Subject: Driverless delivery robots for public stores and workshops

Hello,

I buy for a group of public utilities. Our storekeepers walk parts to the repair shops all day, and we want a driverless indoor delivery robot with shelves to do it. The framework tender is for 1,500 a year. We test every figure below at delivery.

It carries our 400 x 300 mm crates, 220 mm high, one on each of three levels at 30 kg apiece, or 150 kg on the lowest level alone. Doors and lifts limit it to 600 mm wide and 700 mm long. Staff must see over it, so 1,550 mm high at most. Two people lift it into a van: 70 kg at most.

Floors are dry and smooth, with ramps of 1 in 12, door sills up to 10 mm high and lift gaps of 30 mm. It should reach 1.5 m/s on clear aisles. It works 12 hours on a charge and recharges within 6. Our charging stations are already installed: two sprung contacts, 105 and 135 mm above the floor, giving 10 A at up to 29.4 V. A robot standing 25 mm off to either side must still charge.

People use it standing, through a 14 inch touch screen. Anyone must be able to stop the drives at once, whatever the software is doing. If it dies in a doorway, one person must be able to push it clear, even with a flat battery. ISO 3691-4 applies, and IP20 is enough. Our own fitters will change the battery with hand tools, with the robot standing on its wheels.

The ceiling is 9,000 dollars each. You build indoor vehicles, with a metal shop of your own and assembly by hand. Your moulds and dies are bought in, and they must be paid off within the first year's 1,500, so please count them.

Regards,
Purchasing, Joint Utilities Stores

---

I plan on 60 kg for the robot itself, so the heavy case is 210 kg, or 2,060 N on the floor. A ramp of 1 in 12 then pulls back with 171 N. Motors can easily give that. Grip is harder, because the same robot also runs empty.

**Keeping the drive wheels on the floor**

Two driven wheels on the middle line let it turn on the spot, with casters front and rear. The usual way to hold such wheels down is a spring. A spring that presses with a third of the empty weight gives 196 N for the pair, and the loaded ramp would then need a friction of 171/196 = 0.87. So each drive wheel shares a rocker with the caster behind it. The pivot lies 100 mm behind the axle, and the caster's contact trails 87 mm behind the pivot. A load at the robot's middle puts 147/247 of itself on the rockers and 87/187 of that on the drive wheels, which is 28 %. Fully loaded that is 570 N. The pivot is 85 mm above the floor, so the tyres' own pull takes 171 x 85/187 = 78 N off again. The rubber springs on the rockers' tails, 30 N each, take about 20 N more, and the ramp needs a friction of 171/472 = 0.36.

With both front casters fixed to the frame, the body would stand on four stiff points, and a bump could lift the load off a rocker. A single front caster cures that, but leaves nothing to catch a sideways lean. I put two casters on a beam that rolls about its middle. A 10 mm rise under one, over their 200 mm track, asks for 2.9 degrees, and rubber buffers stop the beam at 3.3. The price is side stability: until a buffer bears, the body stands on a triangle.

Rockers and beam are gravity die cast in A356. Both rockers come from one die, parted on the middle plane, so they fit left or right. That saves a tool, which the price asks for. At three times the standing load a front caster bends the beam with 84 N m at the root of its seat. The 40 x 15 mm web alone then sees 56 MPa, against roughly 200 in temper T6, which the drawing must still name. All three pivots use the same 20 mm ground shaft and flanged polymer bushes. A drive wheel stands 70 mm outboard of its rocker, so of the rocker's 613 N the outer bush sees 306 + 285 x 70/36 = 860 N. On 20 x 20 mm that is 2.2 MPa, where acetal yields at about 60.

**Motors and brakes**

Ramp, rolling drag (say 2 %, 41 N) and 0.5 m/s² of acceleration (105 N) add up to 317 N, or 13.5 N m a wheel at 85 mm radius. A gearless hub motor of this size gives about 10. I buy a 9:1 geared one, rated 20 N m and 40 at peak, which turns at 1,350 degrees a second, so 2.0 m/s. Its own bearings carry the wheel, and two flats on its axle pass the torque to the rocker.

Each motor has a spring-applied brake of 15 N m. The pair holds 2 x 15/0.085 = 353 N, twice the ramp's pull. If the tyres hold, that stops 210 kg from 1.5 m/s in 0.67 m on the level and in 1.3 m going down the ramp. Braking also shifts load forward, off the rockers, so both may come out longer, and the controller must slow on ramps.

The stop button's first contact carries the current of the brakes and the drive contactor. The second lies in the driver's enable line. Neither needs software. To push a dead robot, someone holds a release button, one in the rear bay and one beside the handlebars. The button feeds the brakes from the main battery or from a small reserve pack: 0.8 Ah at 0.65 A lasts about an hour.

**Three levels that load from the side**

A single mast would leave the sides open, but a 30 kg tray hung from it puts 294 N x 199 mm = 59 N m on its bracket. In 3 mm steel 120 mm wide that is 325 MPa, more than S235 bears. Four corner posts, 30 mm square, would leave only 18 mm for fingers on either side of a 300 mm crate. Two columns, front and rear, 398 mm apart, leave both sides free. Even with the whole 30 kg on one bracket, 30 mm from its column, the stress at the screw holes is 57 MPa.

Mast and upright are cut from one aluminium extrusion, 160 x 52 mm, with thick lands inside for screws. One die serves both, again for the price. The trays are 4 mm aluminium, 450 x 396 mm, laser-cut, with four lips folded up. A 400 x 300 crate stands flat on the 419 x 365 mm mat. The clear heights are 289 and 319 mm, enough for 220 mm crates and hands.

The deck is 6 mm aluminium and weighs 3.5 kg. In steel of that thickness it would weigh 10.3, and the 70 kg limit has no room for many such choices. Two steel bars under it tie the column feet together. Four posts take the deck's load to a 6 mm aluminium middle plate, which rests on the rockers' pillars and the roll beam's posts. A 4 mm steel bottom plate carries the battery.

A heavy load too far back lifts the front casters, since the body tips about the rockers' pivots. On the level, 150 kg may stand about 135 mm behind the centre. A full brake stop in reverse, 353 N on 210 kg, acts like a slope of 17 %, twice the ramp's. With the load's centre 390 mm above the pivots that takes off 66 mm, and the body's own 50 kg at 310 mm take off another 18, which leaves about 50 mm (estimate). So an aluminium stop rail, 20 x 10 mm, is screwed across the deck with its face 150 mm behind the centre. A crate set against it stands in the middle, and a load at least 200 mm deep stays inside the limit. Slimmer heavy loads must stand further forward, and none behind the rail.

Three crates weigh less but stand higher, with their centre 660 mm above the pivots. The front casters then lift at 0.19 g, or 280 N on 150 kg, and the brakes can give 353 N if the tyres hold. So the controller must back up at no more than 0.2 m/s. A stop from that speed can raise body and crates by 2 mm, while tipping over takes about 10 mm on the level and 3 mm on the ramp (estimates).

The covers are mouldings in ABS or PC-ABS, since 1,500 sets of curved shells justify moulds. One skirt mould serves front and rear.

**Energy, sensing and leads**

The stations' 29.4 V suits a seven-cell lithium pack. I estimate 83 W at 1 m/s with three crates. At 25.6 V, 40 Ah would give 12.3 hours, but only 11.0 with 10 W of scanners on top. So the pack has 50 Ah, which gives 15.4 hours, or 13.8 with scanners. Its 70 cells, 22 mm apart, fill 132 x 264 mm of a 140 x 295 mm case. At 10 A it refills in 5 hours plus a taper. A robot left ready to move would take 2 of the 10 A for itself, and 6.2 hours. So the controller lets the computer close down, then has the power board switch off all but the controller and the dock sensor until the battery is full or the robot leaves the station. The rear panel carries two 80 mm brass strips at the stations' heights. That covers 25 mm of offset with 15 mm over for the contact's own half width.

A 240 degree lidar looks out of a slot round the base. Three depth cameras sit above it. The hollow behind the bumper is only 2.3 mm deep, so these sensors must stop the robot before it touches anyone.

Motor leads leave through the hollow axles and take a bow for the rockers' travel. Heavy current runs from battery to breaker, contactor and driver, and passes no circuit board. The mast's leads end in a keyed plug on the deck, so with the trays out the mast lifts off together with its head.

**Building and opening it**

Rockers and beam are built up on the bench and screwed under the middle plate, which then goes on the bottom plate's posts. Motors are clamped in from below. Electrics, covers, sensors, deck, columns, stop rail, trays and head follow. The battery comes last: it slides in from behind, under a strap with two screws and a panel with four, all taking the same key.

**Against the tender**

- Crates and loads: the crates fit, and the pieces worked out above bear their load. The deck, the rockers, the trays' sheet and the middle plate are to be tested under load. The 150 kg should stand no more than about 135 mm behind the centre on the level, and 50 mm for a full brake stop in reverse (estimates, to be tested). The stop rail holds loads at least 200 mm deep inside that; slimmer ones must be stood further forward. With three crates a full brake stop in reverse may lift the front casters, so the controller must hold backing to 0.2 m/s; to be tested on the level and on the ramp.
- Size: met as drawn, 525 wide of the 600 allowed, 607 long over the handlebars of 700, and 1,375 high of 1,550. Scanners, drawbar, second stop button and lifting grips must fit into what is left.
- Mass: to be weighed with everything fitted. 60 kg is planned, and it may come out 4.2 kg higher. Scanners, drawbar, a second stop button, larger casters and grips for the two who lift it must share the 5.8 kg then left. The grips have still to be drawn.
- Speed: met by the motor, 2.0 m/s; to be tested loaded.
- Ramps: torque and brakes met; grip to be tested, since a slope shifts the load.
- Sills of 10 mm: missed from a standstill. The front casters carry 834 N and need 0.75 of that, 626 N, to climb, while the tyres grip with about 260 N at a friction of 0.6. It needs a run-up, squarely. Taken aslant it may stall, and loaded at 0.8 m/s the screw heads under the skirt, 17 mm up, may touch. All to be tested. Even 150 mm casters would need 480 N, so a question to the buyer: may the sills be given 1 in 12 wedges, which would also help a dead robot?
- Lift gaps: the smallest wheel, 75 mm, sinks 3.1 mm into 30 mm; rolling across is to be tested. A loaded restart from inside the gap is missed: the rear casters carry 656 N and need 0.44 of that, 286 N, against the same 260 N of grip. If the robot turns there, casters 24 and 30 mm wide can also drop in lengthwise. Larger and wider ones have to be worked out.
- Twelve hours: met on paper at 1 m/s with three crates and a new battery, 15.4 hours. Once the scanners are in, at about 5 W each (estimate), they make it 93 W, or 13.8 hours, which leaves room for errors in these estimates. Faster or heavier work, ageing and rolling drag as high as the 2 % above shorten it; to be tested.
- Recharging within 6 hours: 50 Ah at 10 A take 5 hours, and the controller's own share adds a few minutes. That leaves most of an hour for the taper; to be tested. Left ready to move, the robot would take 51 W and 6.2 hours, or with scanners 61 W and 6.6 hours, a miss. The power switch faces the station, so the shutdown during charging has to come from the controller, as it does.
- The stations' contacts: heights and reach met. At exactly 25 mm of offset a contact lands on a strip's screw head, so that is to be tested.
- Screen: met, 14 inch, centred 1,260 mm up.
- Stopping without software: met by the circuit, but not yet for anyone, since the only button faces forward on the mast and is hard to reach from behind. A second one, on the upright, must be wired in series.
- Pushing it clear: the release is met, and on a flat floor the push is to be tested. Empty, it begins to tip at about 70 to 80 N on the bars (estimate), so push gently. A drawbar hinged 330 mm up, with a release button in its grip, must replace the bars at 1,031 mm: tipping then takes 70 x 1,031/330 = 219 N. Its hinge, its place when folded and the lead to its button have still to be worked out. Over a 10 mm sill from a standstill it is missed: the front casters carry 238 N and need 0.75 of that, 179 N. A level pull on the drawbar presses them down further, and at 219 N they would need 365, so the robot has to be rolled back from the sill instead. With the sill between its wheels it meets the step both ways and stays stuck, unless there are wedges: on those its 589 N pull back with 49 N at most.
- Battery change with hand tools: met, six screws.
- IP20: to be tested.
- ISO 3691-4: missed as it stands. It asks for safety-rated detection of people, and here an ordinary lidar and cameras act through the computer's software, with only a thin bumper behind them. Safety-rated scanners, front and rear, must act directly on the stop chain; their fields have to be worked out from the stopping distances, and they raise the price. The speed limits against tipping need safety-rated monitoring too.
- Price: not costed. The shared extrusion, rocker die and skirt mould serve it. Parts, work and tools have to be costed before we bid; each 100,000 dollars of tools adds 67 to a robot.

The roll beam's cost remains: with three crates I expect it to tip at about 1.8 m/s² sideways, so the controller must hold cornering to 0.5.

**Still open**

None of this is in the model that follows:

- Scanners, safety-rated speed monitoring, drawbar, second stop button, lifting grips, casters for the lift gaps and the castings' temper hold up its release.
- So does the buyer's answer on the wedges.
- The costing holds up only the bid.

design.py (build123d, millimetres) builds the pieces and their assembly, and ends with product, the parts list, where each made piece names the folder of its shop programs. Its other words: bodies: what moves as one, the first standing still; joins: how the copies of a body hold; joints: a tree, each at 0 in the pose drawn; stops: copies that meet at the end of a range; rolls: how it runs on the floor; cables: drawn only; order: each copy with the way it comes from, and how far; show: about six seconds of the product at work; along: threaded on before the wire is fixed; bends: pressed aside as the other moves; carries: the load of its use; yearly: how many are made in a year; spec: the ratings, loads, sizes and flows of such a product; drives: what moves each axis; tools: tool points with their payload. Part 1 of 4:

FILE: design.py
"""Indoor delivery robot with two trays: two braked hub motors on rockers, four casters, the front two on a roll beam, a mast with a 14 inch screen."""

import functools
import math

from build123d import *

# The robot faces -Y; the origin lies on the floor between the drive wheels.

# Plan of the base. A row is (z, inset from this plan, added length of the nose).
BASE_HALF_WIDTH, BASE_HALF_LENGTH = 252, 268
END_R, CORNER_R, SIDE_R = 420, 200, 520
SHELL_WALL, COVER_WALL, SEAM = 3, 2.5, 1
SHELL_Z, SLOT_Z, RING_Z, RING_TOP, CAP_TOP = 40, 176, 204, 296, 304
LINER_T = 1.5
NOSE = 7
FRONT_SHELL = [(SHELL_Z, -8, 0), (168, 0, 0), (SLOT_Z - LINER_T, 7, 0)]
REAR_SHELL = [(SHELL_Z, -10, 0), (194, -0.5, 0), (RING_Z - 2, 7, 0)]
BUMPER = [(SHELL_Z, -11.5, 0), (44, -13.5, 0), (76, -11.5, 0), (86, -6.5, 0)]
SKIRT = [(20, 2, 0), (44, -3.4, 0)]
RING = [(RING_Z, 9, 0), (212, 2.5, 0), (258, 0.8, NOSE), (RING_TOP, -0.3, NOSE)]
RING_CAP = [(RING_TOP, -0.3, NOSE), (CAP_TOP, 9, NOSE)]
TOP_COVER = [(CAP_TOP, 21.5, 0), (322.5, 21, 0)]

# Seams and windows of the base, as (y, z) on its side or (x, z) on its front.
SIDE_LIGHT = [(-98, 65), (-68, 65), (-45, 104), (-44, 122), (-25, 150), (-24, 162), (-32, 162)]
SEAM_BELOW_LIGHT = [(-120, 22), (-108, 58)]
SEAM_ABOVE_LIGHT = [(-22, 180), (-4, 200), (4, 208)]
SEAM_BEVEL, SEAM_BEVEL_LEAN, SEAM_BEVEL_SLOPE = (-88, SHELL_Z), 34, 6  # the foot of its crease, which leans back; the bevel sinks from there to the seam
LIGHT_FACET = [(-77, 68), (-75, 68), (-29, 157), (-31, 157)]
# The rear shell's ledge laps behind the front shell and carries the side light; depths are from the front shell's face
LEDGE = [(-122, 46), (-116, 65), (-108, 65), (-40, 165), (0, 165)]
LEDGE_DEPTH, LEDGE_T, LEDGE_ROOT, LAP_GAP = 3.2, 2.5, 3, 0.3
LIGHT_RIM, LIGHT_POCKET, LIGHT_PEGS, PEG_D = 3, 1.3, [(-73, 76), (-31, 154)], 3
LAMP_LINE, LAMP_SIZE, LAMP_LEAD = [(-84, 75), (-37, 143)], (5, 1.6), (-63, 105)
SHELL_SCREW, SHELL_BOSS_D, SHELL_PILOT = (216, -112), 8, (3.1, 14)  # ties the ledge's foot to the bottom plate
BUMPER_END = [(-152, 30), (-153, 62), (-181, 91)]
BUMPER_BEVEL = [(236, 30), (234, 62), (217, 91)]
SKIRT_END = 92
VISOR_Z, BROW_Z, VISOR_DRAFT = 260, 284, 0.7
VISOR_END = [(-167, VISOR_Z), (-138, RING_TOP + 3)]
BROW_HALF = (91, 70)
VISOR_LAP, VISOR_FLANGE_T, VISOR_FLANGES = 7, 2, [(-195, -100, VISOR_Z), (-60, 60, BROW_Z), (100, 195, VISOR_Z)]  # behind the ring's wall: (from x, to x, the edge's z)
DOCK_CAMERA_Z, DOCK_WINDOW_Y, DOCK_WINDOW_LEAN = 151, -257, 3
DOCK_WINDOW = [(-31, -8), (31, -8), (42, 14), (-42, 14)]
DOCK_WINDOW_T, DOCK_RIM, CAMERA_WINDOW = 3, (22, 1), (78, 22, 1.5)
SIDE_CAMERA, SIDE_CAMERA_TURN = (130, -226, 278), 30
MID_CAMERA_Z, BEZEL_Y, BEZEL_SIZE, BEZEL_T = 238, -260, (102, 26), 1.5
LIDAR_Y, LIDAR_FIELD, BLIND_WALL_Y, BLIND_WALL_HALF, BLIND_WALL_R = -215, 240, -187, 45, 30
RING_VENTS = [(13, 216), (35, 216), (90, 222), (90, 284)]
REAR_LIGHT_Z, REAR_LIGHT_Y = (183, 191), 120
FRONT_CUPS = [(60, -232), (-60, -232), (197, -135), (-197, -135)]
REAR_CUPS = [(118, 214), (-118, 214), (197, 135), (-197, 135)]
CUP_D, LINER_HOLE = 11, 13
RING_CUP = (150, 95)
SKIRT_SCREW = (58, -245)
BUMPER_HOLLOW, HOLLOW_DEPTH, HOLLOW_END = (43, 79), 2.3, -176  # lets the bumper give on to its switch
BUMPER_SWITCH, BUMPER_LEAD_Z = (14, 2), 53

# Frame, after the usual three-plate layout
BOTTOM_Z, BOTTOM_T = 23, 4
MIDDLE_Z, MIDDLE_T = 150, 6
FLOOR, SHELF = BOTTOM_Z + BOTTOM_T, MIDDLE_Z + MIDDLE_T
FRONT_POST, REAR_POST, FRAME_POST_D = (190, -105), (200, 105), 16
DOOR_POST, DOOR_POST_SIZE = (86, 230), (20, 16, MIDDLE_Z - FLOOR)
POST_THREAD, POST_THREAD_DEPTH = 8, 16
MOTOR_LEAD_HOLE, FRONT_LEAD_HOLE = (114, -55), (34, -218)
LEAD_NOTCH, NOTCH_R, TRIM_END = (54, 215), 18, 248  # open to the rear, so that the leads of battery and panel swing out of the battery's way
WIDE_GROMMET, GROMMET, SMALL_GROMMET = 36, 24, 14  # their holes

# Deck
DECK_Z, DECK_T = 330, 6
DECK_OUTLINE = [(0, -296, 165), (244, -160, 110), (244, 175, 150), (0, 302, 230), (-244, 175, 150), (-244, -160, 110)]
DECK_POSTS, DECK_POST_D = [(90, -95), (-90, -95), (110, 124), (-110, 124)], 20
FIXTURE_HOLES = [(200, -134), (-200, -134), (200, 154), (-200, 154)]
STOP_RAIL, RAIL_Y, RAIL_SCREW = (360, 20, 10), 160, 150  # a 300 mm crate set against it stands in the middle
PORT_SCREWS = [(230, 42), (230, 65), (230, 88)]
PORT_BLOCK = (212, 238, -5, 98)
BEAM_X, BEAM_SIZE, BEAM_COUNTERBORE = 20, (20, 480, 15), (11, 7)
MAST_LEAD_HOLE, PORT_LEAD_HOLE = 63, (165, 20)

# Drive wheels and rockers
WHEEL_D, WHEEL_W, TRACK, BRAKE_CAP = 170, 50, 410, (90, 12)
AXLE_D, AXLE_FLATS = 20, 16
ROCKER_X, ROCKER_TOP, WEB_T, WEB_MARGIN = 135, 122, 24, 4
CAST_DRAFT, CAST_FILLET, CAST_STOCK, HUB_CORE_D = 2, 3, 2, 19
PIVOT, HUB_D, HUB_L, LEAD_IN = (100, WHEEL_D / 2), 36, 56, 0.5
SHAFT_D, SHAFT_PLAY, END_PLAY, SHAFT_SEAT = 20, 0.05, 0.2, 5
BUSH_D, BUSH_L, BUSH_FLANGE, BUSH_PRESS = 23, 20, (30, 1.5), 0.04
PILLAR_BORE_Z, PILLAR_SCREW, PILLAR_THREAD = 18, 10, 14
PILLAR = (15, 35, MIDDLE_Z - PIVOT[1] + PILLAR_BORE_Z)
CLAMP_W, CLAMP_HALF, CLAMP_TOP, PAD_W = 50, 27, 105, 66
PAD_HEEL, SEAT_R = 12, 3  # the caster's pad runs on past its seat toward the hub, as a heel; the seats have round roots
AXLE_CAP, CAP_SCREW, CAP_THREAD, CAP_GAP = (CLAMP_W, 50, 10), (15, 18), 12, 0.3
BUFFER_YS, BUFFER_D, BUFFER_TIP, BUFFER_L = (46, 186), 20, 14, 20
SPRING_Y, SPRING_TIP, SPRING_PRELOAD = 164, 8, 2  # a rubber spring presses on the rocker's tail, and keeps the rear caster down when the brakes bite
SPRING_L = MIDDLE_Z - ROCKER_TOP + SPRING_PRELOAD
AXLE_BOTTOM, AXLE_SHOULDER = (WHEEL_D - AXLE_FLATS) / 2, TRACK / 2 - ROCKER_X - CLAMP_W / 2
AXLE_END = AXLE_SHOULDER + CLAMP_W + 2
ROCKER_ROOM = HUB_L / 2 + BUSH_FLANGE[1] + END_PLAY
PILLAR_X, SHAFT_END = ROCKER_ROOM + PILLAR[0] / 2, ROCKER_ROOM + SHAFT_SEAT  # from the rocker's middle

# Casters
# A size is (wheel diameter, wheel width, height, trail, half of the screws' pitch). The larger ones meet a sill first.
FRONT_CASTER, FRONT_SWIVEL, FRONT_ROOM = (100, 30, 125, 25, 30), (100, -172), 75
REAR_CASTER, REAR_SWIVEL, REAR_ROOM = (75, 24, 100, 20, 24), (ROCKER_X, 167), 62
REAR_SWING = 7  # so far forward the rocker carries the caster's wheel when it drops
FRONT_SWING = 5  # so far inward the roll beam carries a caster's wheel when it drops
CASTER_PLATE_T, CASTER_RIM = 3, 7  # the plate reaches so far past its screws

# Roll beam
# It carries both front casters and swings about its middle, on the same shaft and bushes as a rocker, so that an uneven floor takes no load off a drive wheel.
ROLL_Z, ROLL_WEB = 118, 40
ROLL_PAD, ROLL_PAD_STOCK, ROLL_HEEL, ROLL_SEAT_R = 78, 3, 12, 3  # each pad runs on past its seat toward the hub, as a heel
ROLL_TOP = ROLL_Z + HUB_D / 2 + WEB_MARGIN
ROLL_POST = (*PILLAR[:2], MIDDLE_Z - FLOOR)
ROLL_BUFFER_X, ROLL_BUFFER_L = 80, 5

# Battery, which slides out backward
BATTERY, BATTERY_FRONT, BATTERY_R, BATTERY_PLAY = (140, 295, 92), -95, 6, 1
BATTERY_PLUG, PLUG_Z, BATTERY_HANDLE, BATTERY_HANDLE_Z = (36, 18, 34), 94, (56, 26, 10), 125
BED_LIFT, BED_T, BED_SCREWS, BED_LIP_YS = 25, 4, [(45, -60), (-45, -60), (45, 165), (-45, 165)], (-70, 100)
BATTERY_PAD, PAD_SQUEEZE = (120, 20, 3), 1
STRAP_Z, STRAP_W, STRAP_T = 78, 24, 2
RESERVE_Y, RESERVE, RESERVE_SCREW, RESERVE_LEAD_HOLE = 218, (104, 54, 17), 62, (81, 76)  # the brake release's own pack
BED_Z = FLOOR + BED_LIFT
BATTERY_Z, BATTERY_BACK, DOOR_SEAT = BED_Z + BED_T, BATTERY_FRONT + BATTERY[1], DOOR_POST[1] + DOOR_POST_SIZE[1] / 2

# Electrics in the base
DRIVER_Y, DRIVER, DRIVER_SCREW = -48, (150, 97, 31), (70, 35)
DRIVER_SOCKET = (DRIVER_Y + 45, SHELF + 28)
CONTROLLER_Y, CONTROLLER_BOARD = 48, (110, 70)
POWER_AT, POWER_BOARD = (15, 143), (140, 100)
BOARD_T, BOARD_LIFT, BOARD_MARGIN, BOARD_SPAN = 1.6, 8, 5, 120  # a longer board has a standoff in its middle too
POWER_PLUGS = {"battery": (18, 41), "strips": (0, 40), "socket": (-33, 42), "switches": (37, 42), "release": (53, 42), "reserve": (62, 31), "bumper": (63, 10), "stop": (57, -7),
               "contactor": (-3, -22), "left brake": (50, -43), "right brake": (39, -43), "5 V": (-2, -42), "12 V": (-15, -42), "controller": (-40, -44)}
STRIPS_PLUG_PEG, STRIPS_PLUG_PEG_D = (1.6, 6.2), 3  # Molex Mega-Fit header
CONTROLLER_PLUGS = {"power": (-25, 30), "rear light": (34, 29), "dock": (20, 29), "CAN": (32, -29), "USB": (13, -29), "mast": (-8, -29),
                    "battery data": (49, 14), "left light": (49, 0), "right light": (-49, 0)}
CONTACTOR, CONTACTOR_SIZE, CONTACTOR_SCREW, CONTACTOR_STUD = (-80, 165), (40, 58), 26, (10, 8)
TAP_FUSE, TAP_FUSE_SIZE, TAP_FUSE_SCREW = (-118, 168), (12, 36), (0, 14)
BREAKER_X, BREAKER_Z, BREAKER_Y, BREAKER_L, BREAKER_TAB = 14, 171, 244, 30, (6, 8)
BREAKER_BRACKET, BREAKER_FOOT = (50, 31, 28, 2), [(0, 220), (0, 233)]
SENSOR_Z, SENSOR_T = 256, 2
SENSOR_POSTS = [(22, -168), (-22, -168), (0, -120)]
DEPTH_CAMERA, CAMERA_SCREWS, CAMERA_SETBACK = (84, 22, 16), 45, 3.5
MID_CAMERA_BACK, TAB_HALF, TAB_MARGIN = -243, 31, 8
LIDAR_SCREWS = [(15, LIDAR_Y), (-15, LIDAR_Y)]
HUB_Y, HUB_SCREW, HUB_PORT_Z = -146, 42, 270
DOCK_CAMERA_SCREW = (22, -236)

# The charging panel is the battery's door. Its strips stand proudest; its controls lie sunk in a bay
PANEL_HALF, PANEL_ZS, PANEL_RIM, PANEL_SCREW_ZS, WELL_D = 100, (45, 180), 253, (57, 122), 9
PLINTH_HALF, PLINTH_ZS, PLINTH_Y = 48, (92, 148), 277
BAY_ZS, BAY_Y, SWITCH_X = (56, 84), 262, 30
CONTACT, CONTACT_ZS, CONTACT_SCREW = (80, 12, 3), (135, 105), 25
DOCK_SENSOR = (50, 10, 14)
RELEASE_HOLE, SWITCH_DEPTH = 12.2, 17
CONTROLS_Z, DOCK_SENSOR_Z = sum(BAY_ZS) / 2, sum(CONTACT_ZS) / 2

# Mast and upright
COLUMN, COLUMN_R, COLUMN_WALL, COLUMN_Y = (160, 52), 20, 3.5, 225
LAND_XS, LAND_W, LAND_T = (-40, 0, 40), 14, 7  # screw lands inside the profile
MAST_TOP, UPRIGHT_TOP, COLUMN_CAP_T = 1160, 1035, 3
FOOT, FOOT_SCREW, FOOT_THREADS = (100, 37.2, 92), 8, (12, 14)
FOOT_FRONT = LAND_T - COLUMN[1] / 2  # the foot bears on the lands that it is screwed to
FOOT_ZS = (352, 380, 408)
SPARE_Z, ACCESSORY_Z = 700, 1012  # rows of the upright
MAST_FRONT, MAST_BACK = -COLUMN_Y - COLUMN[1] / 2, -COLUMN_Y + COLUMN[1] / 2
OVAL_ZS, OVAL_R, OVAL_RISE = (732, 1068), (56, 47), 10
HALO_ZS, HALO_R = (890, 1068), (40, 32)
STOP_Z, STOP_TRAVEL, STOP_COLLAR, STOP_FLUTES = 1068, 4, 17, 12
OVAL_SCREWS = [(x, z) for z in (720, 895, 1035) for x in (20, -20)]
OVAL_PINS = [(0, 790), (0, 965)]  # bear on the mast between the screws
STOP_SUPPORT = (42, 45.6)  # a collar that takes a blow on the button to the mast, wide enough for a socket on the nut
STOP_HOLE, STOP_KEY = 22.3, (3.2, 24.1)  # IEC 60947-5-1 panel hole with its key notch
MAST_SOCKET_D, MAST_SOCKET_ZS, MAST_PLUG_TOP = 22.6, (318, 350), 380
HALO_LEAD, NECK_LEAD = (23, 862), (20, 1110)

# Handlebars
HANDLE_Z, HANDLE_D, HANDLE_WALL, HANDLE_R = 1031, 22, 1.5, 66
HANDLE_ROOT, HANDLE_BEND, HANDLE_TIP = 5, 114, 62
HANDLE_PLATE, HANDLE_SCREW = (100, 52, 4), 19
HANDLE_Y = MAST_BACK + HANDLE_PLATE[2] + HANDLE_D / 2

# Trays
TRAY_ZS, TRAY, TRAY_R, TRAY_T = (619, 945), (450, 396), 66, 4
END_LIP, LIP_BEND, LIP_CORNER = 23, 5, 4
LIP_HOLE, LIP_HOLE_D = (-122, 16), 4  # in the front lip
LIP_SEAM, LIP_SEAM_W = (-141, 11), 3  # a slit above the bend, as narrow as the laser cuts it
SIDE_LIP = 19  # 15 would not reach across the brake's die
GUARD_W, GUARD_T = 15, 10
MAT_T, RIB_H = 2, 0.8
TRAY_BRACKET, BRACKET_T, BRACKET_DROP = (120, 45, 34), 3, 22
TRAY_STUD, STUD_L, STUD_SLOT = (45, 169), 15, 9

# Head, in its own frame: x across, y up the screen, z out of the glass
HEAD_AT, HEAD_LEAN = (0, -272, 1260), 20
HEAD_CORNER, HEAD_R, HEAD_BROW = (147, 94), 24, 7
HEAD_SEAM, HEAD_DEPTH, HEAD_FLAT, HEAD_CROWN_R = 24, 50, 120, 360
HEAD_GAP = 0.3
DISPLAY, GLASS_T, PANE_T, GLASS_R, GLASS_ROOM = (310, 174), 2, 1.1, 21.5, 1.2  # the pane and its black mask together, and the pane alone
FACE_CAMERA, FACE_SENSOR = (-68, 104), (-46, 104)
FACE_LENSES = [([FACE_CAMERA], 9), ([FACE_SENSOR], 3.6)]
FISHEYE_SEAT = (44, 20)
MICROPHONE_XS, SIDE_MICROPHONE = (-130, -70, 70, 130), (165, 67)
HEAD_SCREW = (138, 105)
HEAD_MOUNT = [(35, -22), (-35, -22), (35, 12), (-35, 12)]
HEAD_LEAD, COMPUTER_Y, COMPUTER_SCREW = (0, -20), 48, (52, 36)
SPEAKER, SPEAKER_Z, SPEAKER_SEAT = (97, -50), -41, (35, 38.4)  # beside the neck cover
CHASSIS_T = 2
CHASSIS_Z = -HEAD_DEPTH + COVER_WALL

# Neck
NECK_W, NECK_T, NECK_R, NECK_Z, NECK_KNEE, NECK_SLOPE = 100, 4, 8, 1062, 1172, 60
NECK_ZS = (1075, 1145)
NECK_COVER_ZS, NECK_COVER_Y, NECK_COVER_HALVES = (998, 1293), -168, (54, 60)
NECK_COVER_DEPTH, NECK_COVER_FLARE = 92, 2.5
NECK_BUTTON = (-183, 1085)  # the brake release, on the cover's right side under the thumb of a hand on the bar

# Cargo: offcuts of aluminium profile
PROFILE, BUNDLE_L = 18, 76

CLEAR = {3: 3.4, 4: 4.5, 5: 5.5, 6: 6.6, 8: 9}
PITCH = {3: 0.5, 4: 0.7, 5: 0.8, 6: 1, 8: 1.25}
TAP_DRILL = {3: 2.5, 4: 3.3, 5: 4.2, 6: 5, 8: 6.8}
CLINCH_HOLE = {3: 4.2, 4: 5.4}
TAPPING_PILOT = 2.3
ON_FLOOR = (Align.CENTER, Align.CENTER, Align.MIN)
FAR = 400

HEAD = Pos(*HEAD_AT) * Rot(90 - HEAD_LEAN, 0, 0)
VISOR_AXIS = Axis((0, SIDE_CAMERA[1], VISOR_Z), (1, 0, 0))
DOCK_PLANE = Plane(Pos(0, DOCK_WINDOW_Y, DOCK_CAMERA_Z) * Rot(90 - DOCK_WINDOW_LEAN, 0, 0))
EYES = [Plane(Pos(s * SIDE_CAMERA[0], *SIDE_CAMERA[1:]) * Rot(0, 0, s * SIDE_CAMERA_TURN) * Rot(90, 0, 0)) for s in (1, -1)]


# ---------------------------------------------------------------- shapes that many pieces use

def pair(x, y):
    return [(x, y), (-x, y)]


def four(x, y):
    return [(x, y), (-x, y), (-x, -y), (x, -y)]


def moved(points, dx=0, dy=0):
    return [(x + dx, y + dy) for x, y in points]


def turned(points):
    return [(-x, -y) for x, y in points]


def tan(degrees):
    return math.tan(math.radians(degrees))


def facing_front(y):
    """The plane at y whose coordinates are (x, z) and whose normal points forward."""
    return Plane.XZ.offset(-y)


def oval(z, inset=0, nose=0):
    """The plan of the base at height z: eight tangent arcs."""
    quarter = {}
    for way, length in ((1, BASE_HALF_LENGTH), (-1, BASE_HALF_LENGTH + nose)):
        end, side = Vector(0, way * (length - END_R), z), Vector(BASE_HALF_WIDTH - SIDE_R, 0, z)
        span, a, b = (side - end).length, END_R - CORNER_R, SIDE_R - CORNER_R
        along, unit = (a * a - b * b + span * span) / (2 * span), (side - end) / span
        centre = end + unit * along + Vector(unit.Y, -unit.X) * way * math.sqrt(a * a - along * along)
        first, last = (centre - side).normalized(), (centre - end).normalized()
        quarter[way] = [centre + v * (CORNER_R - inset) for v in (first, (first + last).normalized(), last)]
    half = [*quarter[-1][::-1], Vector(BASE_HALF_WIDTH - inset, 0, z), *quarter[1]]
    points = [*half, Vector(0, BASE_HALF_LENGTH - inset, z), *(Vector(-p.X, p.Y, z) for p in half[::-1]), Vector(0, inset - BASE_HALF_LENGTH - nose, z), half[0]]
    return Wire([Edge.make_three_point_arc(*points[k:k + 3]) for k in range(0, 16, 2)])


def drum(rows, t=0, closed=None):
    """The body through rows, or the room that a wall t leaves in it. The "top" or "bottom" may be closed; open ends run 1 past."""
    line = [Vector(-inset, z) for z, inset, _ in rows]
    ways = [(b - a).normalized() for a, b in zip(line, line[1:])]
    ways = [Vector(1, 0) if closed == "bottom" else None, *ways, Vector(-1, 0) if closed == "top" else None]
    wires = []
    for point, before, after, row in zip(line, ways, ways[1:], rows):
        if before is not None and after is not None:
            point += Vector(-before.Y - after.Y, before.X + after.X) * (t / (1 + before.dot(after)))
        elif t:
            way = after if before is None else before
            point += Vector(-t / way.Y, 0) + way * ((-1 if before is None else 1) / way.Y)
        wires.append(oval(point.Y, -point.X, row[2]))
    return Solid.make_loft(wires, ruled=True)


def slab(z0, z1, inset, nose=0):
    return Solid.extrude(Face(oval(z0, inset, nose)), (0, 0, z1 - z0))


def hull(points, r):
    """The outline at distance r round a point, a line or a convex polygon given anticlockwise."""
    if len(points) == 1:
        return Wire([Edge.make_circle(r, Plane(points[0]))])
    corners = [Vector(*p) for p in points]
    ways = [(b - a).normalized() for a, b in zip(corners, corners[1:] + corners[:1])]
    edges = []
    for k, corner in enumerate(corners):
        before, after = ways[k - 1], ways[k]
        start, end = Vector(before.Y, -before.X) * r, Vector(after.Y, -after.X) * r
        edges.append(Edge.make_three_point_arc(corner + start, corner + (before - after).normalized() * r, corner + end))
        edges.append(Edge.make_line(corner + end, corners[(k + 1) % len(corners)] + end))
    return Wire(edges)


def taper(plane, *sections):
    """A drafted body through sections (height above the plane, points, radius round them)."""
    return Solid.make_loft([plane.offset(h) * hull(points, r) for h, points, r in sections], ruled=True)


def peg(plane, at, h0, d0, h1, d1):
    """A drafted round boss or pin, from h0 to h1 above the plane."""
    return taper(plane, (h0, [at], d0 / 2), (h1, [at], d1 / 2))


def prism(plane, points, h0=-FAR, h1=FAR):
    return Solid.extrude(plane.offset(h0) * Face(Wire.make_polygon(points)), plane.z_dir * (h1 - h0))


def block(x0, x1, y0, y1, z0, z1):
    return Solid.make_box(x1 - x0, y1 - y0, z1 - z0, Plane((x0, y0, z0)))


def rounded_outline(corners):
    """A face within corners (x, y, radius)."""
    face = Face(Wire.make_polygon([c[:2] for c in corners]))
    for x, y, r in corners:
        if r:
            face = face.fillet_2d(r, [face.vertices().sort_by_distance((x, y, 0))[0]])
    return face if face.normal_at().Z > 0 else -face


def bent_section(line, t, r):
    """The section of a sheet t thick whose middle follows line, with bends of inside radius r."""
    points = [Vector(*p) for p in line]
    ways = [(b - a).normalized() for a, b in zip(points, points[1:])]
    sides = []
    for side in (1, -1):
        corners = []
        for point, before, after in zip(points, ways[:1] + ways, ways + ways[-1:]):
            at = point + Vector(-before.Y - after.Y, before.X + after.X) * (side * t / 2 / (1 + before.dot(after)))
            turn = side * before.cross(after).Z
            corners.append((at.X, at.Y, 0 if before is after else r if turn > 0 else r + t))
        sides += corners[::side]
    return rounded_outline(sides)


def flange(start, end, z, t, r, height, corner, up=True):
    """A flange with round corners, bent square from the edge start-end of a sheet whose underside is at z; the sheet lies to the edge's left."""
    a, b = Vector(*start, z + t / 2), Vector(*end, z + t / 2)
    way, s = (b - a).normalized(), 1 if up else -1
    section = bent_section([(-t, 0), (r + t / 2, 0), (r + t / 2, s * (height - t / 2))], t, r)
    lip = Solid.extrude(Plane(b, x_dir=(way.Y, -way.X, 0), z_dir=-way) * section, a - b)
    return lip.fillet(corner, lip.edges().group_by(Axis.Z)[-1 if up else 0].sort_by(SortBy.LENGTH)[:2])


def drills(plane, points, d, depth):
    """Holes that enter through the plane."""
    return [Solid.make_cylinder(d / 2, depth, Plane(plane.from_local_coords(p), z_dir=-plane.z_dir)) for p in points]


def bores(table):
    return [Solid.make_cylinder(d / 2, depth + 1, Plane(Vector(at) - Vector(way), z_dir=way)) for at, way, d, depth in table]


def tapped(plane, points, m, depth):
    """Blind tapped holes, drilled three pitches deeper."""
    return drills(plane, points, m, depth) + drills(plane, points, TAP_DRILL[m], depth + 3 * PITCH[m])


def circles(holes):
    """Faces for a table of holes: (points, diameter)."""
    return [Pos(*p) * Face(Wire.make_circle(d / 2)) for points, d in holes for p in points]


def turned_part(profile):
    """A body of revolution about Z through (radius, z)."""
    with BuildPart() as part:
        with BuildSketch(Plane.XZ) as section:
            Polygon(*profile, align=None)
        revolve(section.sketch, Axis.Z)
    return part.part


def screw_cups(plane, points, t, floor, mouth, d):
    """Wells for screws, from a floor up to the mouth; with t, their outsides."""
    way = 1 if mouth > floor else -1
    return [peg(plane, p, floor - way * t, d + 2 * t, mouth, d + 2 * t + 2 * abs(mouth - floor) * tan(2)) for p in points]


# ---------------------------------------------------------------- covers of the base
# Each moulding has a body(t): its outer shape for t = 0, and the room inside a wall of t.

def flank_inset(z):
    (z0, inset0, _), (z1, inset1, _) = FRONT_SHELL[:2]
    return inset0 + (inset1 - inset0) * (z - z0) / (z1 - z0)


def flank(depth):
    """All that lies a depth under the front shell's wall, carried on all round and past both ends."""
    return drum([(z, flank_inset(z), 0) for z in (0, RING_TOP)], depth)


def flank_x(y, z, depth):
    r = SIDE_R - depth - flank_inset(z)
    return math.sqrt(r * r - y * y) + BASE_HALF_WIDTH - SIDE_R


# Holes drilled after moulding: (mouth, way in, diameter, depth)
FRONT_SHELL_DRILLED = [((0, -BASE_HALF_LENGTH - 8, BUMPER_LEAD_Z), (0, 1, 0), 5, 8)]
REAR_SHELL_DRILLED = [((0, BASE_HALF_LENGTH + 1, sum(REAR_LIGHT_Z) / 2), (0, -1, 0), 5, 7)]
REAR_SHELL_DRILLED += [((s * flank_x(y, z, LEDGE_DEPTH), y, z), (-s, 0, 0), d, 6) for points, d in ((LIGHT_PEGS, PEG_D + 0.3), ([LAMP_LEAD], 4)) for y, z in points for s in (1, -1)]
RING_DRILLED = [((s * (math.sqrt(SIDE_R ** 2 - y * y) + BASE_HALF_WIDTH - SIDE_R), y, z), (-s, 0, 0), 3.5, 9) for y, z in RING_VENTS for s in (1, -1)]


def behind_blind_wall(setback, z0, z1):
    """All that the lidar cannot see, from a V-shaped line set back from the blind wall's face."""
    slope = tan(LIDAR_FIELD / 2 - 90)
    x, y = BLIND_WALL_HALF - setback * tan(15), BLIND_WALL_Y + setback
    return prism(Plane.XY, [(-x, y), (x, y), (FAR, y + (FAR - x) * slope), (FAR, FAR), (-FAR, FAR), (-FAR, y + (FAR - x) * slope)], z0, z1)


def side_seam(light, shift=0):
    """All behind the slanted seam between the lower shells, which passes the side light at its "front" or its "back"."""
    middle = [SIDE_LIGHT[0], SIDE_LIGHT[-1], SIDE_LIGHT[-2]] if light == "front" else SIDE_LIGHT[:-1]
    line = moved(SEAM_BELOW_LIGHT + middle + SEAM_ABOVE_LIGHT, shift, -shift / 2)
    return prism(Plane.YZ, [(line[0][0], -FAR), *line, (FAR, line[-1][1]), (FAR, -FAR)])


def dock_recess(t):
    core = DOCK_WINDOW[:2] + [(50, 30), (-50, 30)]
    return taper(DOCK_PLANE, (-t, core, 11 + t / 2), (20, core, 25 + 1.2 * t))


def dock_rim():
    """Stands round the docking camera's recess, up to the shell's shoulder."""
    reach, height = DOCK_RIM
    core = moved(DOCK_WINDOW[:2] + [(48, 30), (-48, 30)], 0, DOCK_CAMERA_Z)
    pad = taper(facing_front(DOCK_WINDOW_Y), (0, core, reach + 1), (20, core, reach - 1))
    return (pad & drum(FRONT_SHELL[:2], -height) & block(-FAR, FAR, -FAR, 0, 0, FRONT_SHELL[1][0])) - dock_recess(0)


def front_shell_body(t):
    cups = screw_cups(Plane.XY, FRONT_CUPS, t, SHELF + SHELL_WALL, SLOT_Z + 5, CUP_D)
    return drum(FRONT_SHELL, t, "top").cut(dock_recess(t), *cups)


def dock_lens_hole():
    return peg(facing_front(DOCK_WINDOW_Y), (0, DOCK_CAMERA_Z), -5, 14, 60, 18)


@functools.cache
def make_front_shell(drilled=True):
    with BuildPart() as shell:
        add(front_shell_body(0))
        add(dock_rim())
        add(front_shell_body(SHELL_WALL), mode=Mode.SUBTRACT)
        add(side_seam("front", -LAP_GAP), mode=Mode.SUBTRACT)
        add(behind_blind_wall(8, SLOT_Z - LINER_T - SHELL_WALL - 0.5, FAR) & slab(0, FAR, 14), mode=Mode.SUBTRACT)
        add(dock_lens_hole(), mode=Mode.SUBTRACT)
        add(drills(Plane.XY.offset(SHELF + 5), FRONT_CUPS, CLEAR[4], 6), mode=Mode.SUBTRACT)
        if drilled:
            add(bores(FRONT_SHELL_DRILLED), mode=Mode.SUBTRACT)
    return shell.part


def seam_bevel(t, side):
    """The wedge that takes the rear shell's edge down to the level of the front shell."""
    (z0, inset0, _), (z1, inset1, _) = REAR_SHELL[:2]
    sections = []
    for z in range(z0 - 10, RING_Z + 30, 40):
        y, r = SEAM_BEVEL[0] + (z - SEAM_BEVEL[1]) * tan(SEAM_BEVEL_LEAN), SIDE_R - inset0 - (inset1 - inset0) * (z - z0) / (z1 - z0)
        x, fall = math.sqrt(r * r - y * y) + BASE_HALF_WIDTH - SIDE_R - t, tan(SEAM_BEVEL_SLOPE - math.degrees(math.asin(y / r)))
        sections.append(Wire.make_polygon([(side * u, v, z) for u, v in ((x - 45 * fall, y - 45), (x + 10 * fall, y + 10), (FAR, y + 10), (FAR, y - 45))]))
    return Solid.make_loft(sections)


def rear_shell_body(t):
    return drum(REAR_SHELL, t, "top").cut(seam_bevel(t, 1), seam_bevel(t, -1), *screw_cups(Plane.XY, REAR_CUPS, t, SHELF + SHELL_WALL, RING_Z + 5, CUP_D))


def panel_notch(grow=0):
    """The gate in the rear shell that the charging panel fills"""
    half, top = PANEL_HALF + 0.5 + grow, PANEL_ZS[1] + 0.5 + grow
    return prism(facing_front(BASE_HALF_LENGTH), [(-half - 1.5, 30), (half + 1.5, 30), (half, top), (-half, top)], -FAR, 20)


def seam_ledges():
    """Behind the front shell's edges and the side lights, rooted in the rear shell's wall"""
    foot = LEDGE[0][1]
    ledges = flank(LEDGE_DEPTH) & prism(Plane.YZ, [*LEDGE, (LEDGE[-1][0], foot)])
    root = rear_shell_body(SHELL_WALL / 2) & side_seam("back", SEAM) & block(-FAR, FAR, -FAR, FAR, foot, FAR)
    return (ledges + root) - side_seam("back", SEAM + LEDGE_ROOT) - flank(LEDGE_DEPTH + LEDGE_T)


def shell_boss(side):
    """Stands on the bottom plate, and is webbed to the ledge over the skirt's rim"""
    (x, y), low, high = SHELL_SCREW, LEDGE[0][1], LEDGE[1][1]
    web = lambda reach: [(side * x, y), (side * (x + reach), y)]
    boss = peg(Plane.XY, (side * x, y), FLOOR, SHELL_BOSS_D, high, SHELL_BOSS_D + 2 * (high - FLOOR) * tan(1))
    foot = taper(Plane.XY, (FLOOR, web(11), 0.8), (low, web(15), 1))
    return boss + foot + (taper(Plane.XY, (low, web(40), 1), (high, web(40), 1.2)) & flank(LEDGE_DEPTH + LEDGE_T / 2))


def shell_boss_corings(grow=0):
    return [peg(Plane.XY, p, FLOOR + SHELL_PILOT[1] + 2 - grow, 4.8 + 2 * grow, LEDGE[1][1] + 1, 5.4 + 2 * grow) for p in pair(*SHELL_SCREW)]


@functools.cache
def make_rear_shell(drilled=True):
    with BuildPart() as shell:
        add(rear_shell_body(0))
        add(rear_shell_body(SHELL_WALL), mode=Mode.SUBTRACT)
        add(side_seam("back", SEAM), mode=Mode.INTERSECT)
        add(seam_ledges())
        add([shell_boss(1), shell_boss(-1)])
        add(shell_boss_corings() + [peg(Plane.XY, p, FLOOR - 0.1, SHELL_PILOT[0] + 0.1, FLOOR + SHELL_PILOT[1], SHELL_PILOT[0] - 0.15) for p in pair(*SHELL_SCREW)], mode=Mode.SUBTRACT)
        add(slab(RING_Z - 6, FAR, 46), mode=Mode.SUBTRACT)
        add(panel_notch(), mode=Mode.SUBTRACT)
        add(drills(Plane.XY.offset(SHELF + 5), REAR_CUPS, CLEAR[4], 6), mode=Mode.SUBTRACT)
        if drilled:
            add(bores(REAR_SHELL_DRILLED), mode=Mode.SUBTRACT)
    return shell.part


@functools.cache
def make_left_light():
    """Its rim lies on the rear shell's ledge, round a pocket for the lamp; two pegs place it."""
    pocket = Wire.make_polygon(SIDE_LIGHT).offset_2d(-LIGHT_RIM)
    with BuildPart() as lens:
        add(prism(Plane.YZ, SIDE_LIGHT, 0, FAR))
        add(drum(FRONT_SHELL[:2], -1), mode=Mode.INTERSECT)
        add(drum(FRONT_SHELL[:2], LEDGE_DEPTH), mode=Mode.SUBTRACT)
        add(Solid.extrude(Plane.YZ * Face(pocket), (FAR, 0, 0)) & drum(FRONT_SHELL[:2], LIGHT_POCKET), mode=Mode.SUBTRACT)
        add([peg(Plane.YZ, p, flank_x(*p, LEDGE_DEPTH + LEDGE_T), PEG_D - 0.2, flank_x(*p, LIGHT_POCKET - 0.5), PEG_D) for p in LIGHT_PEGS])
        add(prism(Plane.YZ, LIGHT_FACET, 0, FAR) - drum(FRONT_SHELL[:2], -0.3), mode=Mode.SUBTRACT)
    return lens.part


@functools.cache
def make_right_light():
    with BuildPart() as lens:
        add(mirror(make_left_light(), Plane.YZ, mode=Mode.PRIVATE))
    return lens.part


def band_on_front_shell(thickness, z0, z1, end):
    return drum(FRONT_SHELL[:2], -thickness) & block(-FAR, FAR, -FAR, end, z0, z1)


def within_bumper_bevels():
    """Bevels both ends of the bumper, with draft toward the nose."""
    outline = lambda y, narrower: Wire.make_polygon([(s * (x - narrower), y, z) for s in (1, -1) for x, z in BUMPER_BEVEL[::s]])
    return Solid.make_loft([outline(BUMPER_END[0][0] + 1, 0), outline(-FAR, (FAR + BUMPER_END[0][0]) * tan(3))], ruled=True)


@functools.cache
def make_bumper():
    with BuildPart() as bumper:
        add(drum(BUMPER))
        add(prism(Plane.YZ, [*BUMPER_END, (-FAR, BUMPER_END[-1][1]), (-FAR, BUMPER_END[0][1])]), mode=Mode.INTERSECT)
        add(within_bumper_bevels(), mode=Mode.INTERSECT)
        add(drum(FRONT_SHELL[:2]), mode=Mode.SUBTRACT)
        add(band_on_front_shell(HOLLOW_DEPTH, *BUMPER_HOLLOW, HOLLOW_END), mode=Mode.SUBTRACT)
    return bumper.part


def skirt_body(t):
    return drum(SKIRT, t, "bottom")


def behind_skirt(shift=0):
    return prism(Plane.YZ, [(1 - SKIRT_END - shift, 10), (-SKIRT_END - shift, 50), (FAR, 50), (FAR, 10)])


def front_rooms(r):
    """Room for the front casters to swivel and swing in."""
    x, y = FRONT_SWIVEL
    return [Face(hull([(s * x, y), (s * (x - FRONT_SWING), y)], r)) for s in (1, -1)]


@functools.cache
def make_skirt():
    with BuildPart() as skirt:
        add(skirt_body(0))
        add(skirt_body(SHELL_WALL), mode=Mode.SUBTRACT)
        add(behind_skirt(), mode=Mode.SUBTRACT)
        add(slab(0, BOTTOM_Z + 1, 30), mode=Mode.SUBTRACT)
        rear = turned(pair(*REAR_SWIVEL))  # one skirt serves both ends
        add([Solid.extrude(room, (0, 0, BOTTOM_Z + 1)) for room in front_rooms(FRONT_ROOM - 2)], mode=Mode.SUBTRACT)
        for swivels, across in ((rear, 2 * REAR_ROOM - 8), (moved(rear, 0, REAR_SWING), 2 * REAR_ROOM - 4)):
            add(drills(Plane.XY.offset(BOTTOM_Z + 1), swivels, across, 6), mode=Mode.SUBTRACT)
        add(drills(Plane.XY.offset(BOTTOM_Z + 1), pair(*SKIRT_SCREW) + pair(*SHELL_SCREW), CLEAR[4], 6), mode=Mode.SUBTRACT)
    return skirt.part


@functools.cache
def make_slot_liner():
    with BuildPart() as liner:
        add(slab(0, LINER_T, 10))
        add(behind_blind_wall(6, -1, FAR), mode=Mode.SUBTRACT)
        add(block(-60, 60, -FAR, DOCK_WINDOW_Y + 3, -1, FAR), mode=Mode.SUBTRACT)
        add(drills(Plane.XY.offset(LINER_T), FRONT_CUPS, LINER_HOLE, LINER_T), mode=Mode.SUBTRACT)  # for the front shell's screws
    return liner.part


def visor_notch(gap=0):
    """The opening in the ring that the visor fills, less a gap all round. It rises toward the nose by the visor's draft."""
    (y0, z0), (y1, z1) = VISOR_END
    low, high = BROW_HALF
    brow = [(-low - 4 - gap, z0 - 4), (low + 4 + gap, z0 - 4), (high + gap, BROW_Z + gap), (-high - gap, BROW_Z + gap)]
    notch = prism(Plane.YZ, [(-FAR, z0 + gap), (y0 - gap, z0 + gap), (y1 - gap, z1), (-FAR, z1)]) - prism(Plane.XZ, brow, 0, FAR + 10)
    return notch.rotate(VISOR_AXIS, -VISOR_DRAFT)


def bezel_plug(t=0, reach=60):
    core, r = pair((BEZEL_SIZE[0] - BEZEL_SIZE[1]) / 2, MID_CAMERA_Z), BEZEL_SIZE[1] / 2 - t
    return taper(facing_front(BEZEL_Y), (t, core, r), (reach, core, r + (reach - t) * tan(3)))


def ring_cups(t):
    return [peg(Plane.XY, p, SHELF + t, 18 - 2 * t, RING_Z + 1 + t, 21.5 - 2 * t) for p in four(*RING_CUP)]


def ring_body(t):
    return drum(RING, t, "bottom").fuse(*ring_cups(t))


def blind_wall():
    """The rib under the ring that closes the lidar slot behind, and runs on along both sides."""
    def wedge(low, high):
        plans = []
        for z, s in ((SLOT_Z, low), (RING_Z + 1, high)):
            plan = (behind_blind_wall(s, z, FAR) & slab(z, FAR, 10 + s)).faces().sort_by(Axis.Z)[0]
            ends = plan.vertices().filter_by(lambda v: abs(v.X) > BLIND_WALL_HALF + 1).sort_by(Axis.Y)[:2]
            plans.append(plan.fillet_2d(BLIND_WALL_R - s, ends).outer_wire())
        return Solid.make_loft(plans, ruled=True)
    return wedge(0.5, 0).cut(wedge(2.1, 2.6), side_seam("back"))


@functools.cache
def make_ring(drilled=True):
    windows = [(moved(four(78, 107), 0, 103), 10), ([CONTACTOR], 26), ([TAP_FUSE], 8), (moved(four(28, 25), 0, -143), 10)]  # over plugs, contactor and fuse, and for the sensor standoffs
    with BuildPart() as ring:
        add(ring_body(0))
        add(blind_wall())
        add(ring_body(SHELL_WALL), mode=Mode.SUBTRACT)
        add([visor_notch(), bezel_plug()], mode=Mode.SUBTRACT)
        add([taper(Plane.XY, (RING_Z - 1, core, r), (RING_Z + 4, core, r)) for core, r in windows], mode=Mode.SUBTRACT)
        add(drills(Plane.XY.offset(RING_Z + 4), DECK_POSTS, DECK_POST_D + 3, 5), mode=Mode.SUBTRACT)
        add(drills(Plane.XY.offset(RING_Z + 4), [(0, LIDAR_Y)], 44, 5), mode=Mode.SUBTRACT)
        add(drills(Plane.XY.offset(SHELF + 5), four(*RING_CUP), CLEAR[4], 6), mode=Mode.SUBTRACT)
        if drilled:
            add(bores(RING_DRILLED), mode=Mode.SUBTRACT)
    return ring.part


def visor_pockets(t):
    return [taper(eye, (-t, pair(28.5, 0), 11.5 + 0.8 * t), (26, [(a + t / 2, 0), (-b - t / 2, 0)], 16 + t)) for eye, (a, b) in zip(EYES, ((68, 50), (50, 68)))]


def visor_body(t):
    return drum(RING[2:], t).cut(*visor_pockets(t))


def visor_windows():
    """Openings for the side cameras, drawn along the pull."""
    return [Solid.extrude(eye.offset(-3) * Face(hull(pair(27, 0), 8)), (0, -4.5, 0)) for eye in EYES]


def visor_flanges():
    """Bonded behind the ring's wall, under the eyes and under the brow"""
    face, nose, reach = SHELL_WALL + LAP_GAP / 2, facing_front(-BASE_HALF_LENGTH - NOSE), 100
    band = drum(RING[1:], face) + (drum(RING[2:], COVER_WALL / 2) & visor_notch(0.1)) - drum(RING[1:], face + VISOR_FLANGE_T)
    cores = [[(x0, z - VISOR_LAP + 2), (x1, z - VISOR_LAP + 2), (x1, z + 1), (x0, z + 1)] for x0, x1, z in VISOR_FLANGES]
    return [band & taper(nose, (-reach, core, 2.2 - reach * tan(VISOR_DRAFT)), (0, core, 2.2)) for core in cores]


@functools.cache
def make_visor():
    with BuildPart() as visor:
        add(visor_body(0))
        add(visor_body(COVER_WALL), mode=Mode.SUBTRACT)
        add(visor_notch(0.1), mode=Mode.INTERSECT)
        add(visor_flanges())
        add(visor_pockets(0) + visor_windows(), mode=Mode.SUBTRACT)
    return visor.part


def bezel_body(t):
    return bezel_plug(0.1 + t, 40 + t)


@functools.cache
def make_camera_bezel():
    with BuildPart() as bezel:
        add(bezel_body(0))
        add(bezel_body(BEZEL_T), mode=Mode.SUBTRACT)
        add(drum(RING[1:3], -0.3), mode=Mode.INTERSECT)
        extrude(facing_front(BEZEL_Y) * Face(hull(pair(27, MID_CAMERA_Z), 8)), 2, dir=(0, -1, 0), mode=Mode.SUBTRACT)
    return bezel.part


@functools.cache
def make_camera_window():
    with BuildPart() as window:
        with BuildSketch():
            SlotOverall(*CAMERA_WINDOW[:2])
        extrude(amount=CAMERA_WINDOW[2])
    return window.part


@functools.cache
def make_dock_window():
    with BuildPart() as window:
        extrude(Face(hull(DOCK_WINDOW, 8)), DOCK_WINDOW_T, dir=(0, 0, 1))
        Hole(6)
    return window.part


def ring_cap_body(t):
    return drum(RING_CAP, t, "top")

def ring_cap_lip():
    """Centres the cap in the ring, and backs the visor's upper edge beside its eyes"""
    z0, z1 = RING_TOP - 4, RING_TOP + 2
    lip = drum([(z0, 3.3, NOSE), (z1, 3, NOSE)]) - drum([(z0 - 1, 4.9, NOSE), (z1 + 1, 5.3, NOSE)])
    return lip.cut(*[prism(Plane.XZ, [(s * 55, z0 - 1), (s * 210, z0 - 1), (s * 205, z1 + 1), (s * 60, z1 + 1)], 0, FAR) for s in (1, -1)])


@functools.cache
def make_ring_cap():
    with BuildPart() as cap:
        add(ring_cap_body(0))
        add(ring_cap_body(COVER_WALL), mode=Mode.SUBTRACT)
        add(ring_cap_lip())
        add(slab(CAP_TOP - 3, FAR, 32), mode=Mode.SUBTRACT)
    return cap.part


def top_cover_body(t):
    return drum(TOP_COVER, t, "bottom")


def port_notch(grow=0):
    x0, _, y0, y1 = PORT_BLOCK
    low = CAP_TOP + COVER_WALL + 0.3 - grow
    return prism(Plane.YZ, [(y0 - 1 - grow, low), (y1 + 1 + grow, low), (y1 + 3 + grow, DECK_Z), (y0 - 3 - grow, DECK_Z)], x0 - 5, FAR)


@functools.cache
def make_top_cover():
    holes = [(DECK_POSTS, DECK_POST_D + 2), (four(*RING_CUP), CLEAR[4]), ([(MAST_LEAD_HOLE, -COLUMN_Y + 12)], 36), ([PORT_LEAD_HOLE], 16)]
    with BuildPart() as cover:
        add(top_cover_body(0))
        add(top_cover_body(COVER_WALL), mode=Mode.SUBTRACT)
        add(port_notch(), mode=Mode.SUBTRACT)
        for points, d in holes:
            add(drills(Plane.XY.offset(CAP_TOP + COVER_WALL + 0.1), points, d, 4), mode=Mode.SUBTRACT)
    return cover.part


def panel_field(half, zs, r):
    """The centres of the corners, of radius r, of a field on the charging panel."""
    return moved(four(half - r, (zs[1] - zs[0]) / 2 - r), 0, sum(zs) / 2)


def charge_panel_body(t):
    """Follows the rear shell, with a flat plinth for the charging strips and a bay for the controls"""
    back, reach = facing_front(PANEL_RIM), PANEL_RIM - PLINTH_Y
    rim, plinth, bay = panel_field(PANEL_HALF, PANEL_ZS, 5), panel_field(PLINTH_HALF, PLINTH_ZS, 5), panel_field(PLINTH_HALF, BAY_ZS, 4)
    door = taper(back, (t / 2, rim, 5 - t), (reach - 6, rim, 4.2 - t)) & drum(REAR_SHELL[:2], t)
    door += taper(back, (-5, plinth, 6 - t), (reach + t, plinth, 5 - t))
    return door - taper(back, (PANEL_RIM - BAY_Y + t, bay, 4 + t), (reach - 6, bay, 4.6 + t))


PANEL_SCREWS = [p for z in PANEL_SCREW_ZS for p in pair(DOOR_POST[0], z)]
CONTACT_SCREWS = [p for z in CONTACT_ZS for p in pair(CONTACT_SCREW, z)]


def panel_wells(t):
    return screw_cups(facing_front(DOOR_SEAT), PANEL_SCREWS, t, -COVER_WALL, DOOR_SEAT - PLINTH_Y, WELL_D)


@functools.cache
def make_charge_panel():
    plinth, bay = (facing_front(y - COVER_WALL) for y in (PLINTH_Y, BAY_Y))
    with BuildPart() as panel:
        add(charge_panel_body(0))
        add(charge_panel_body(COVER_WALL), mode=Mode.SUBTRACT)
        add([well & drum(REAR_SHELL[:2], 1) for well in panel_wells(COVER_WALL)])
        add(panel_wells(0) + drills(facing_front(DOOR_SEAT), PANEL_SCREWS, CLEAR[4], COVER_WALL), mode=Mode.SUBTRACT)
        add(drills(plinth, CONTACT_SCREWS, CLEAR[3], COVER_WALL) + drills(bay, [(0, CONTROLS_Z)], 16.2, COVER_WALL), mode=Mode.SUBTRACT)
        add(prism(plinth, moved(four(DOCK_SENSOR[0] / 2 + 0.2, DOCK_SENSOR[1] / 2 + 0.2), 0, DOCK_SENSOR_Z), -COVER_WALL, 0), mode=Mode.SUBTRACT)
        add([prism(bay, moved(four(6.45, 9.6), SWITCH_X, CONTROLS_Z), -COVER_WALL, 0), *drills(bay, [(-SWITCH_X, CONTROLS_Z)], RELEASE_HOLE, COVER_WALL)], mode=Mode.SUBTRACT)
    return panel.part


@functools.cache
def make_charging_strip():
    with BuildPart() as strip:
        with BuildSketch():
            SlotOverall(*CONTACT[:2])
        extrude(amount=CONTACT[2])
        with Locations(*[(x, y, CONTACT[2]) for x, y in pair(CONTACT_SCREW, 0)]):
            CounterSinkHole(CLEAR[3] / 2, 6.72 / 2, counter_sink_angle=90)
    return strip.part


# ---------------------------------------------------------------- mast, upright and trays

def column_section():
    with BuildSketch() as section:
        RectangleRounded(*COLUMN, COLUMN_R)
        RectangleRounded(*(s - 2 * COLUMN_WALL for s in COLUMN), COLUMN_R - COLUMN_WALL, mode=Mode.SUBTRACT)
        with Locations(*[(x, s * (COLUMN[1] - LAND_T - 1) / 2) for x in LAND_XS for s in (1, -1)]):
            RectangleRounded(LAND_W, LAND_T - 1, 1)
    return section.sketch


def rows_of_three(zs):
    return [(x, z) for z in zs for x in LAND_XS]


BRACKET_ZS = [z - BRACKET_DROP for z in TRAY_ZS]
MAST_FOOT_SCREWS = [p for z in FOOT_ZS[:2] for p in pair(LAND_XS[2], z)]
HANDLE_SCREWS = moved(four(LAND_XS[2], HANDLE_SCREW), 0, HANDLE_Z)
NECK_SCREWS = [p for z in NECK_ZS for p in pair(LAND_XS[2], z)]
NECK_COVER_SCREWS = [(0, z) for z in NECK_ZS]
# Holes of the columns by wall: (points as (x, height above the floor), diameter, tapped)
MAST_HOLES = {
    "front": [(MAST_FOOT_SCREWS, CLEAR[5], False), (OVAL_SCREWS, CLEAR[3], False), ([HALO_LEAD], 8, False), ([(0, STOP_Z)], 26, False)],
    "back": [(rows_of_three(BRACKET_ZS + [SPARE_Z]) + HANDLE_SCREWS + NECK_SCREWS + NECK_COVER_SCREWS, 5, True), (OVAL_SCREWS, 9, False), ([NECK_LEAD], GROMMET, False)],
}
UPRIGHT_HOLES = {"front": [(rows_of_three(FOOT_ZS), CLEAR[5], False), (rows_of_three(BRACKET_ZS + [SPARE_Z, ACCESSORY_Z]), 5, True)]}


def column(top, holes):
    with BuildPart() as tube:
        extrude(column_section(), top - DECK_Z)
        for wall, table in holes.items():
            face = facing_front(-COLUMN[1] / 2 if wall == "front" else COLUMN[1] / 2 - LAND_T - 1)
            add([h for points, d, _ in table for h in drills(face, moved(points, 0, -DECK_Z), d, LAND_T + 1)], mode=Mode.SUBTRACT)
    return tube.part


@functools.cache
def make_mast():
    return column(MAST_TOP, MAST_HOLES)


@functools.cache
def make_upright():
    return column(UPRIGHT_TOP, UPRIGHT_HOLES)


COLUMN_CORE = four(COLUMN[0] / 2 - COLUMN_R, COLUMN[1] / 2 - COLUMN_R)


@functools.cache
def make_column_cap():
    r, plug = COLUMN_R - COLUMN_WALL - 0.3, 10
    with BuildPart() as cap:
        add(taper(Plane.XY, (-plug, COLUMN_CORE, r - 0.2), (0, COLUMN_CORE, r)))
        add(taper(Plane.XY, (-plug - 1, COLUMN_CORE, r - 1.7), (0, COLUMN_CORE, r - 1.9)), mode=Mode.SUBTRACT)
        add(prism(Plane.XZ, [(-50, 0), (50, 0), (52, -plug - 1), (-52, -plug - 1)]), mode=Mode.SUBTRACT)
        add(taper(Plane.XY, (0, COLUMN_CORE, COLUMN_R - 0.2), (2, COLUMN_CORE, COLUMN_R - 0.3), (COLUMN_CAP_T, COLUMN_CORE, COLUMN_R - 1.3)))
    return cap.part


def mast_panel_body(t):
    core, slope = [(0, z) for z in OVAL_ZS], (OVAL_R[0] - OVAL_R[1]) / OVAL_RISE
    inward = t * math.hypot(1, slope)
    return taper(facing_front(MAST_FRONT), (-t, core, OVAL_R[0] - inward + t * slope), (OVAL_RISE - t, core, OVAL_R[1] - inward + t * slope))


def halo(h0, h1, play=0, draft=1):
    """The oval band of the light, from h0 to h1 before the mast's face."""
    core, lean, face = [(0, z) for z in HALO_ZS], (h1 - h0) * tan(draft), facing_front(MAST_FRONT)
    return taper(face, (h0, core, HALO_R[0] - play), (h1, core, HALO_R[0] - play + lean)) - taper(face, (h0, core, HALO_R[1] + play), (h1, core, HALO_R[1] + play - lean))


def halo_slot():
    return halo(OVAL_RISE - COVER_WALL, OVAL_RISE + 1)


@functools.cache
def make_mast_panel():
    face, under = facing_front(MAST_FRONT), OVAL_RISE - COVER_WALL
    middle = sum(HALO_R) / 2
    spots = [(s * middle, HALO_ZS[0] + k * (HALO_ZS[1] - HALO_ZS[0]) / 3) for s in (1, -1) for k in range(4)]
    with BuildPart() as panel:
        add(mast_panel_body(0))
        add(mast_panel_body(COVER_WALL), mode=Mode.SUBTRACT)
        add([taper(face, (under - 2.5, moved(pair(7, 0), *p), 1), (under + 0.5, moved(pair(7, 0), *p), 1.2)) for p in spots])  # ties under the light
        add(halo_slot(), mode=Mode.SUBTRACT)
        add([peg(face, p, 0, 6, under + 0.5, 6.3) for p in OVAL_SCREWS] + [peg(face, p, 0, 2.6, under + 0.5, 2.9) for p in OVAL_PINS])
        add(peg(face, (0, STOP_Z), 0, STOP_SUPPORT[1] - 0.3, under + 0.5, STOP_SUPPORT[1]) - peg(face, (0, STOP_Z), 0, STOP_SUPPORT[0] + 0.3, under + 0.5, STOP_SUPPORT[0]))
        add([peg(face, p, -0.1, TAPPING_PILOT + 0.05, under + 0.5, TAPPING_PILOT - 0.1) for p in OVAL_SCREWS], mode=Mode.SUBTRACT)
        add(drills(face.offset(OVAL_RISE), [(0, STOP_Z)], STOP_HOLE, 4), mode=Mode.SUBTRACT)
        add(prism(face, moved(four(STOP_KEY[0] / 2, STOP_KEY[1] - STOP_HOLE), 0, STOP_Z + STOP_HOLE / 2), under, OVAL_RISE), mode=Mode.SUBTRACT)
    return panel.part


@functools.cache
def make_light_ring():
    with BuildPart() as ring:
        add(halo(OVAL_RISE - COVER_WALL, OVAL_RISE + 0.5, 0.1, -2))
    return ring.part


@functools.cache
def make_handlebar():
    with BuildPart() as bar:
        with BuildLine() as path:
            Line((HANDLE_ROOT, 0), (HANDLE_BEND, 0))
            ThreePointArc((HANDLE_BEND, 0), (HANDLE_BEND + HANDLE_R, -HANDLE_R), (HANDLE_BEND, -2 * HANDLE_R))
            Line((HANDLE_BEND, -2 * HANDLE_R), (HANDLE_TIP, -2 * HANDLE_R))
        with BuildSketch(Plane.YZ.offset(HANDLE_ROOT)):
            Circle(HANDLE_D / 2)
            Circle(HANDLE_D / 2 - HANDLE_WALL, mode=Mode.SUBTRACT)
        sweep(path=path.wire())
    return bar.part


@functools.cache
def make_handle_plate():
    with BuildPart() as plate:
        with BuildSketch():
            RectangleRounded(*HANDLE_PLATE[:2], 5)
            add(circles([(four(LAND_XS[2], HANDLE_SCREW), CLEAR[5])]), mode=Mode.SUBTRACT)
        extrude(amount=HANDLE_PLATE[2])
    return plate.part
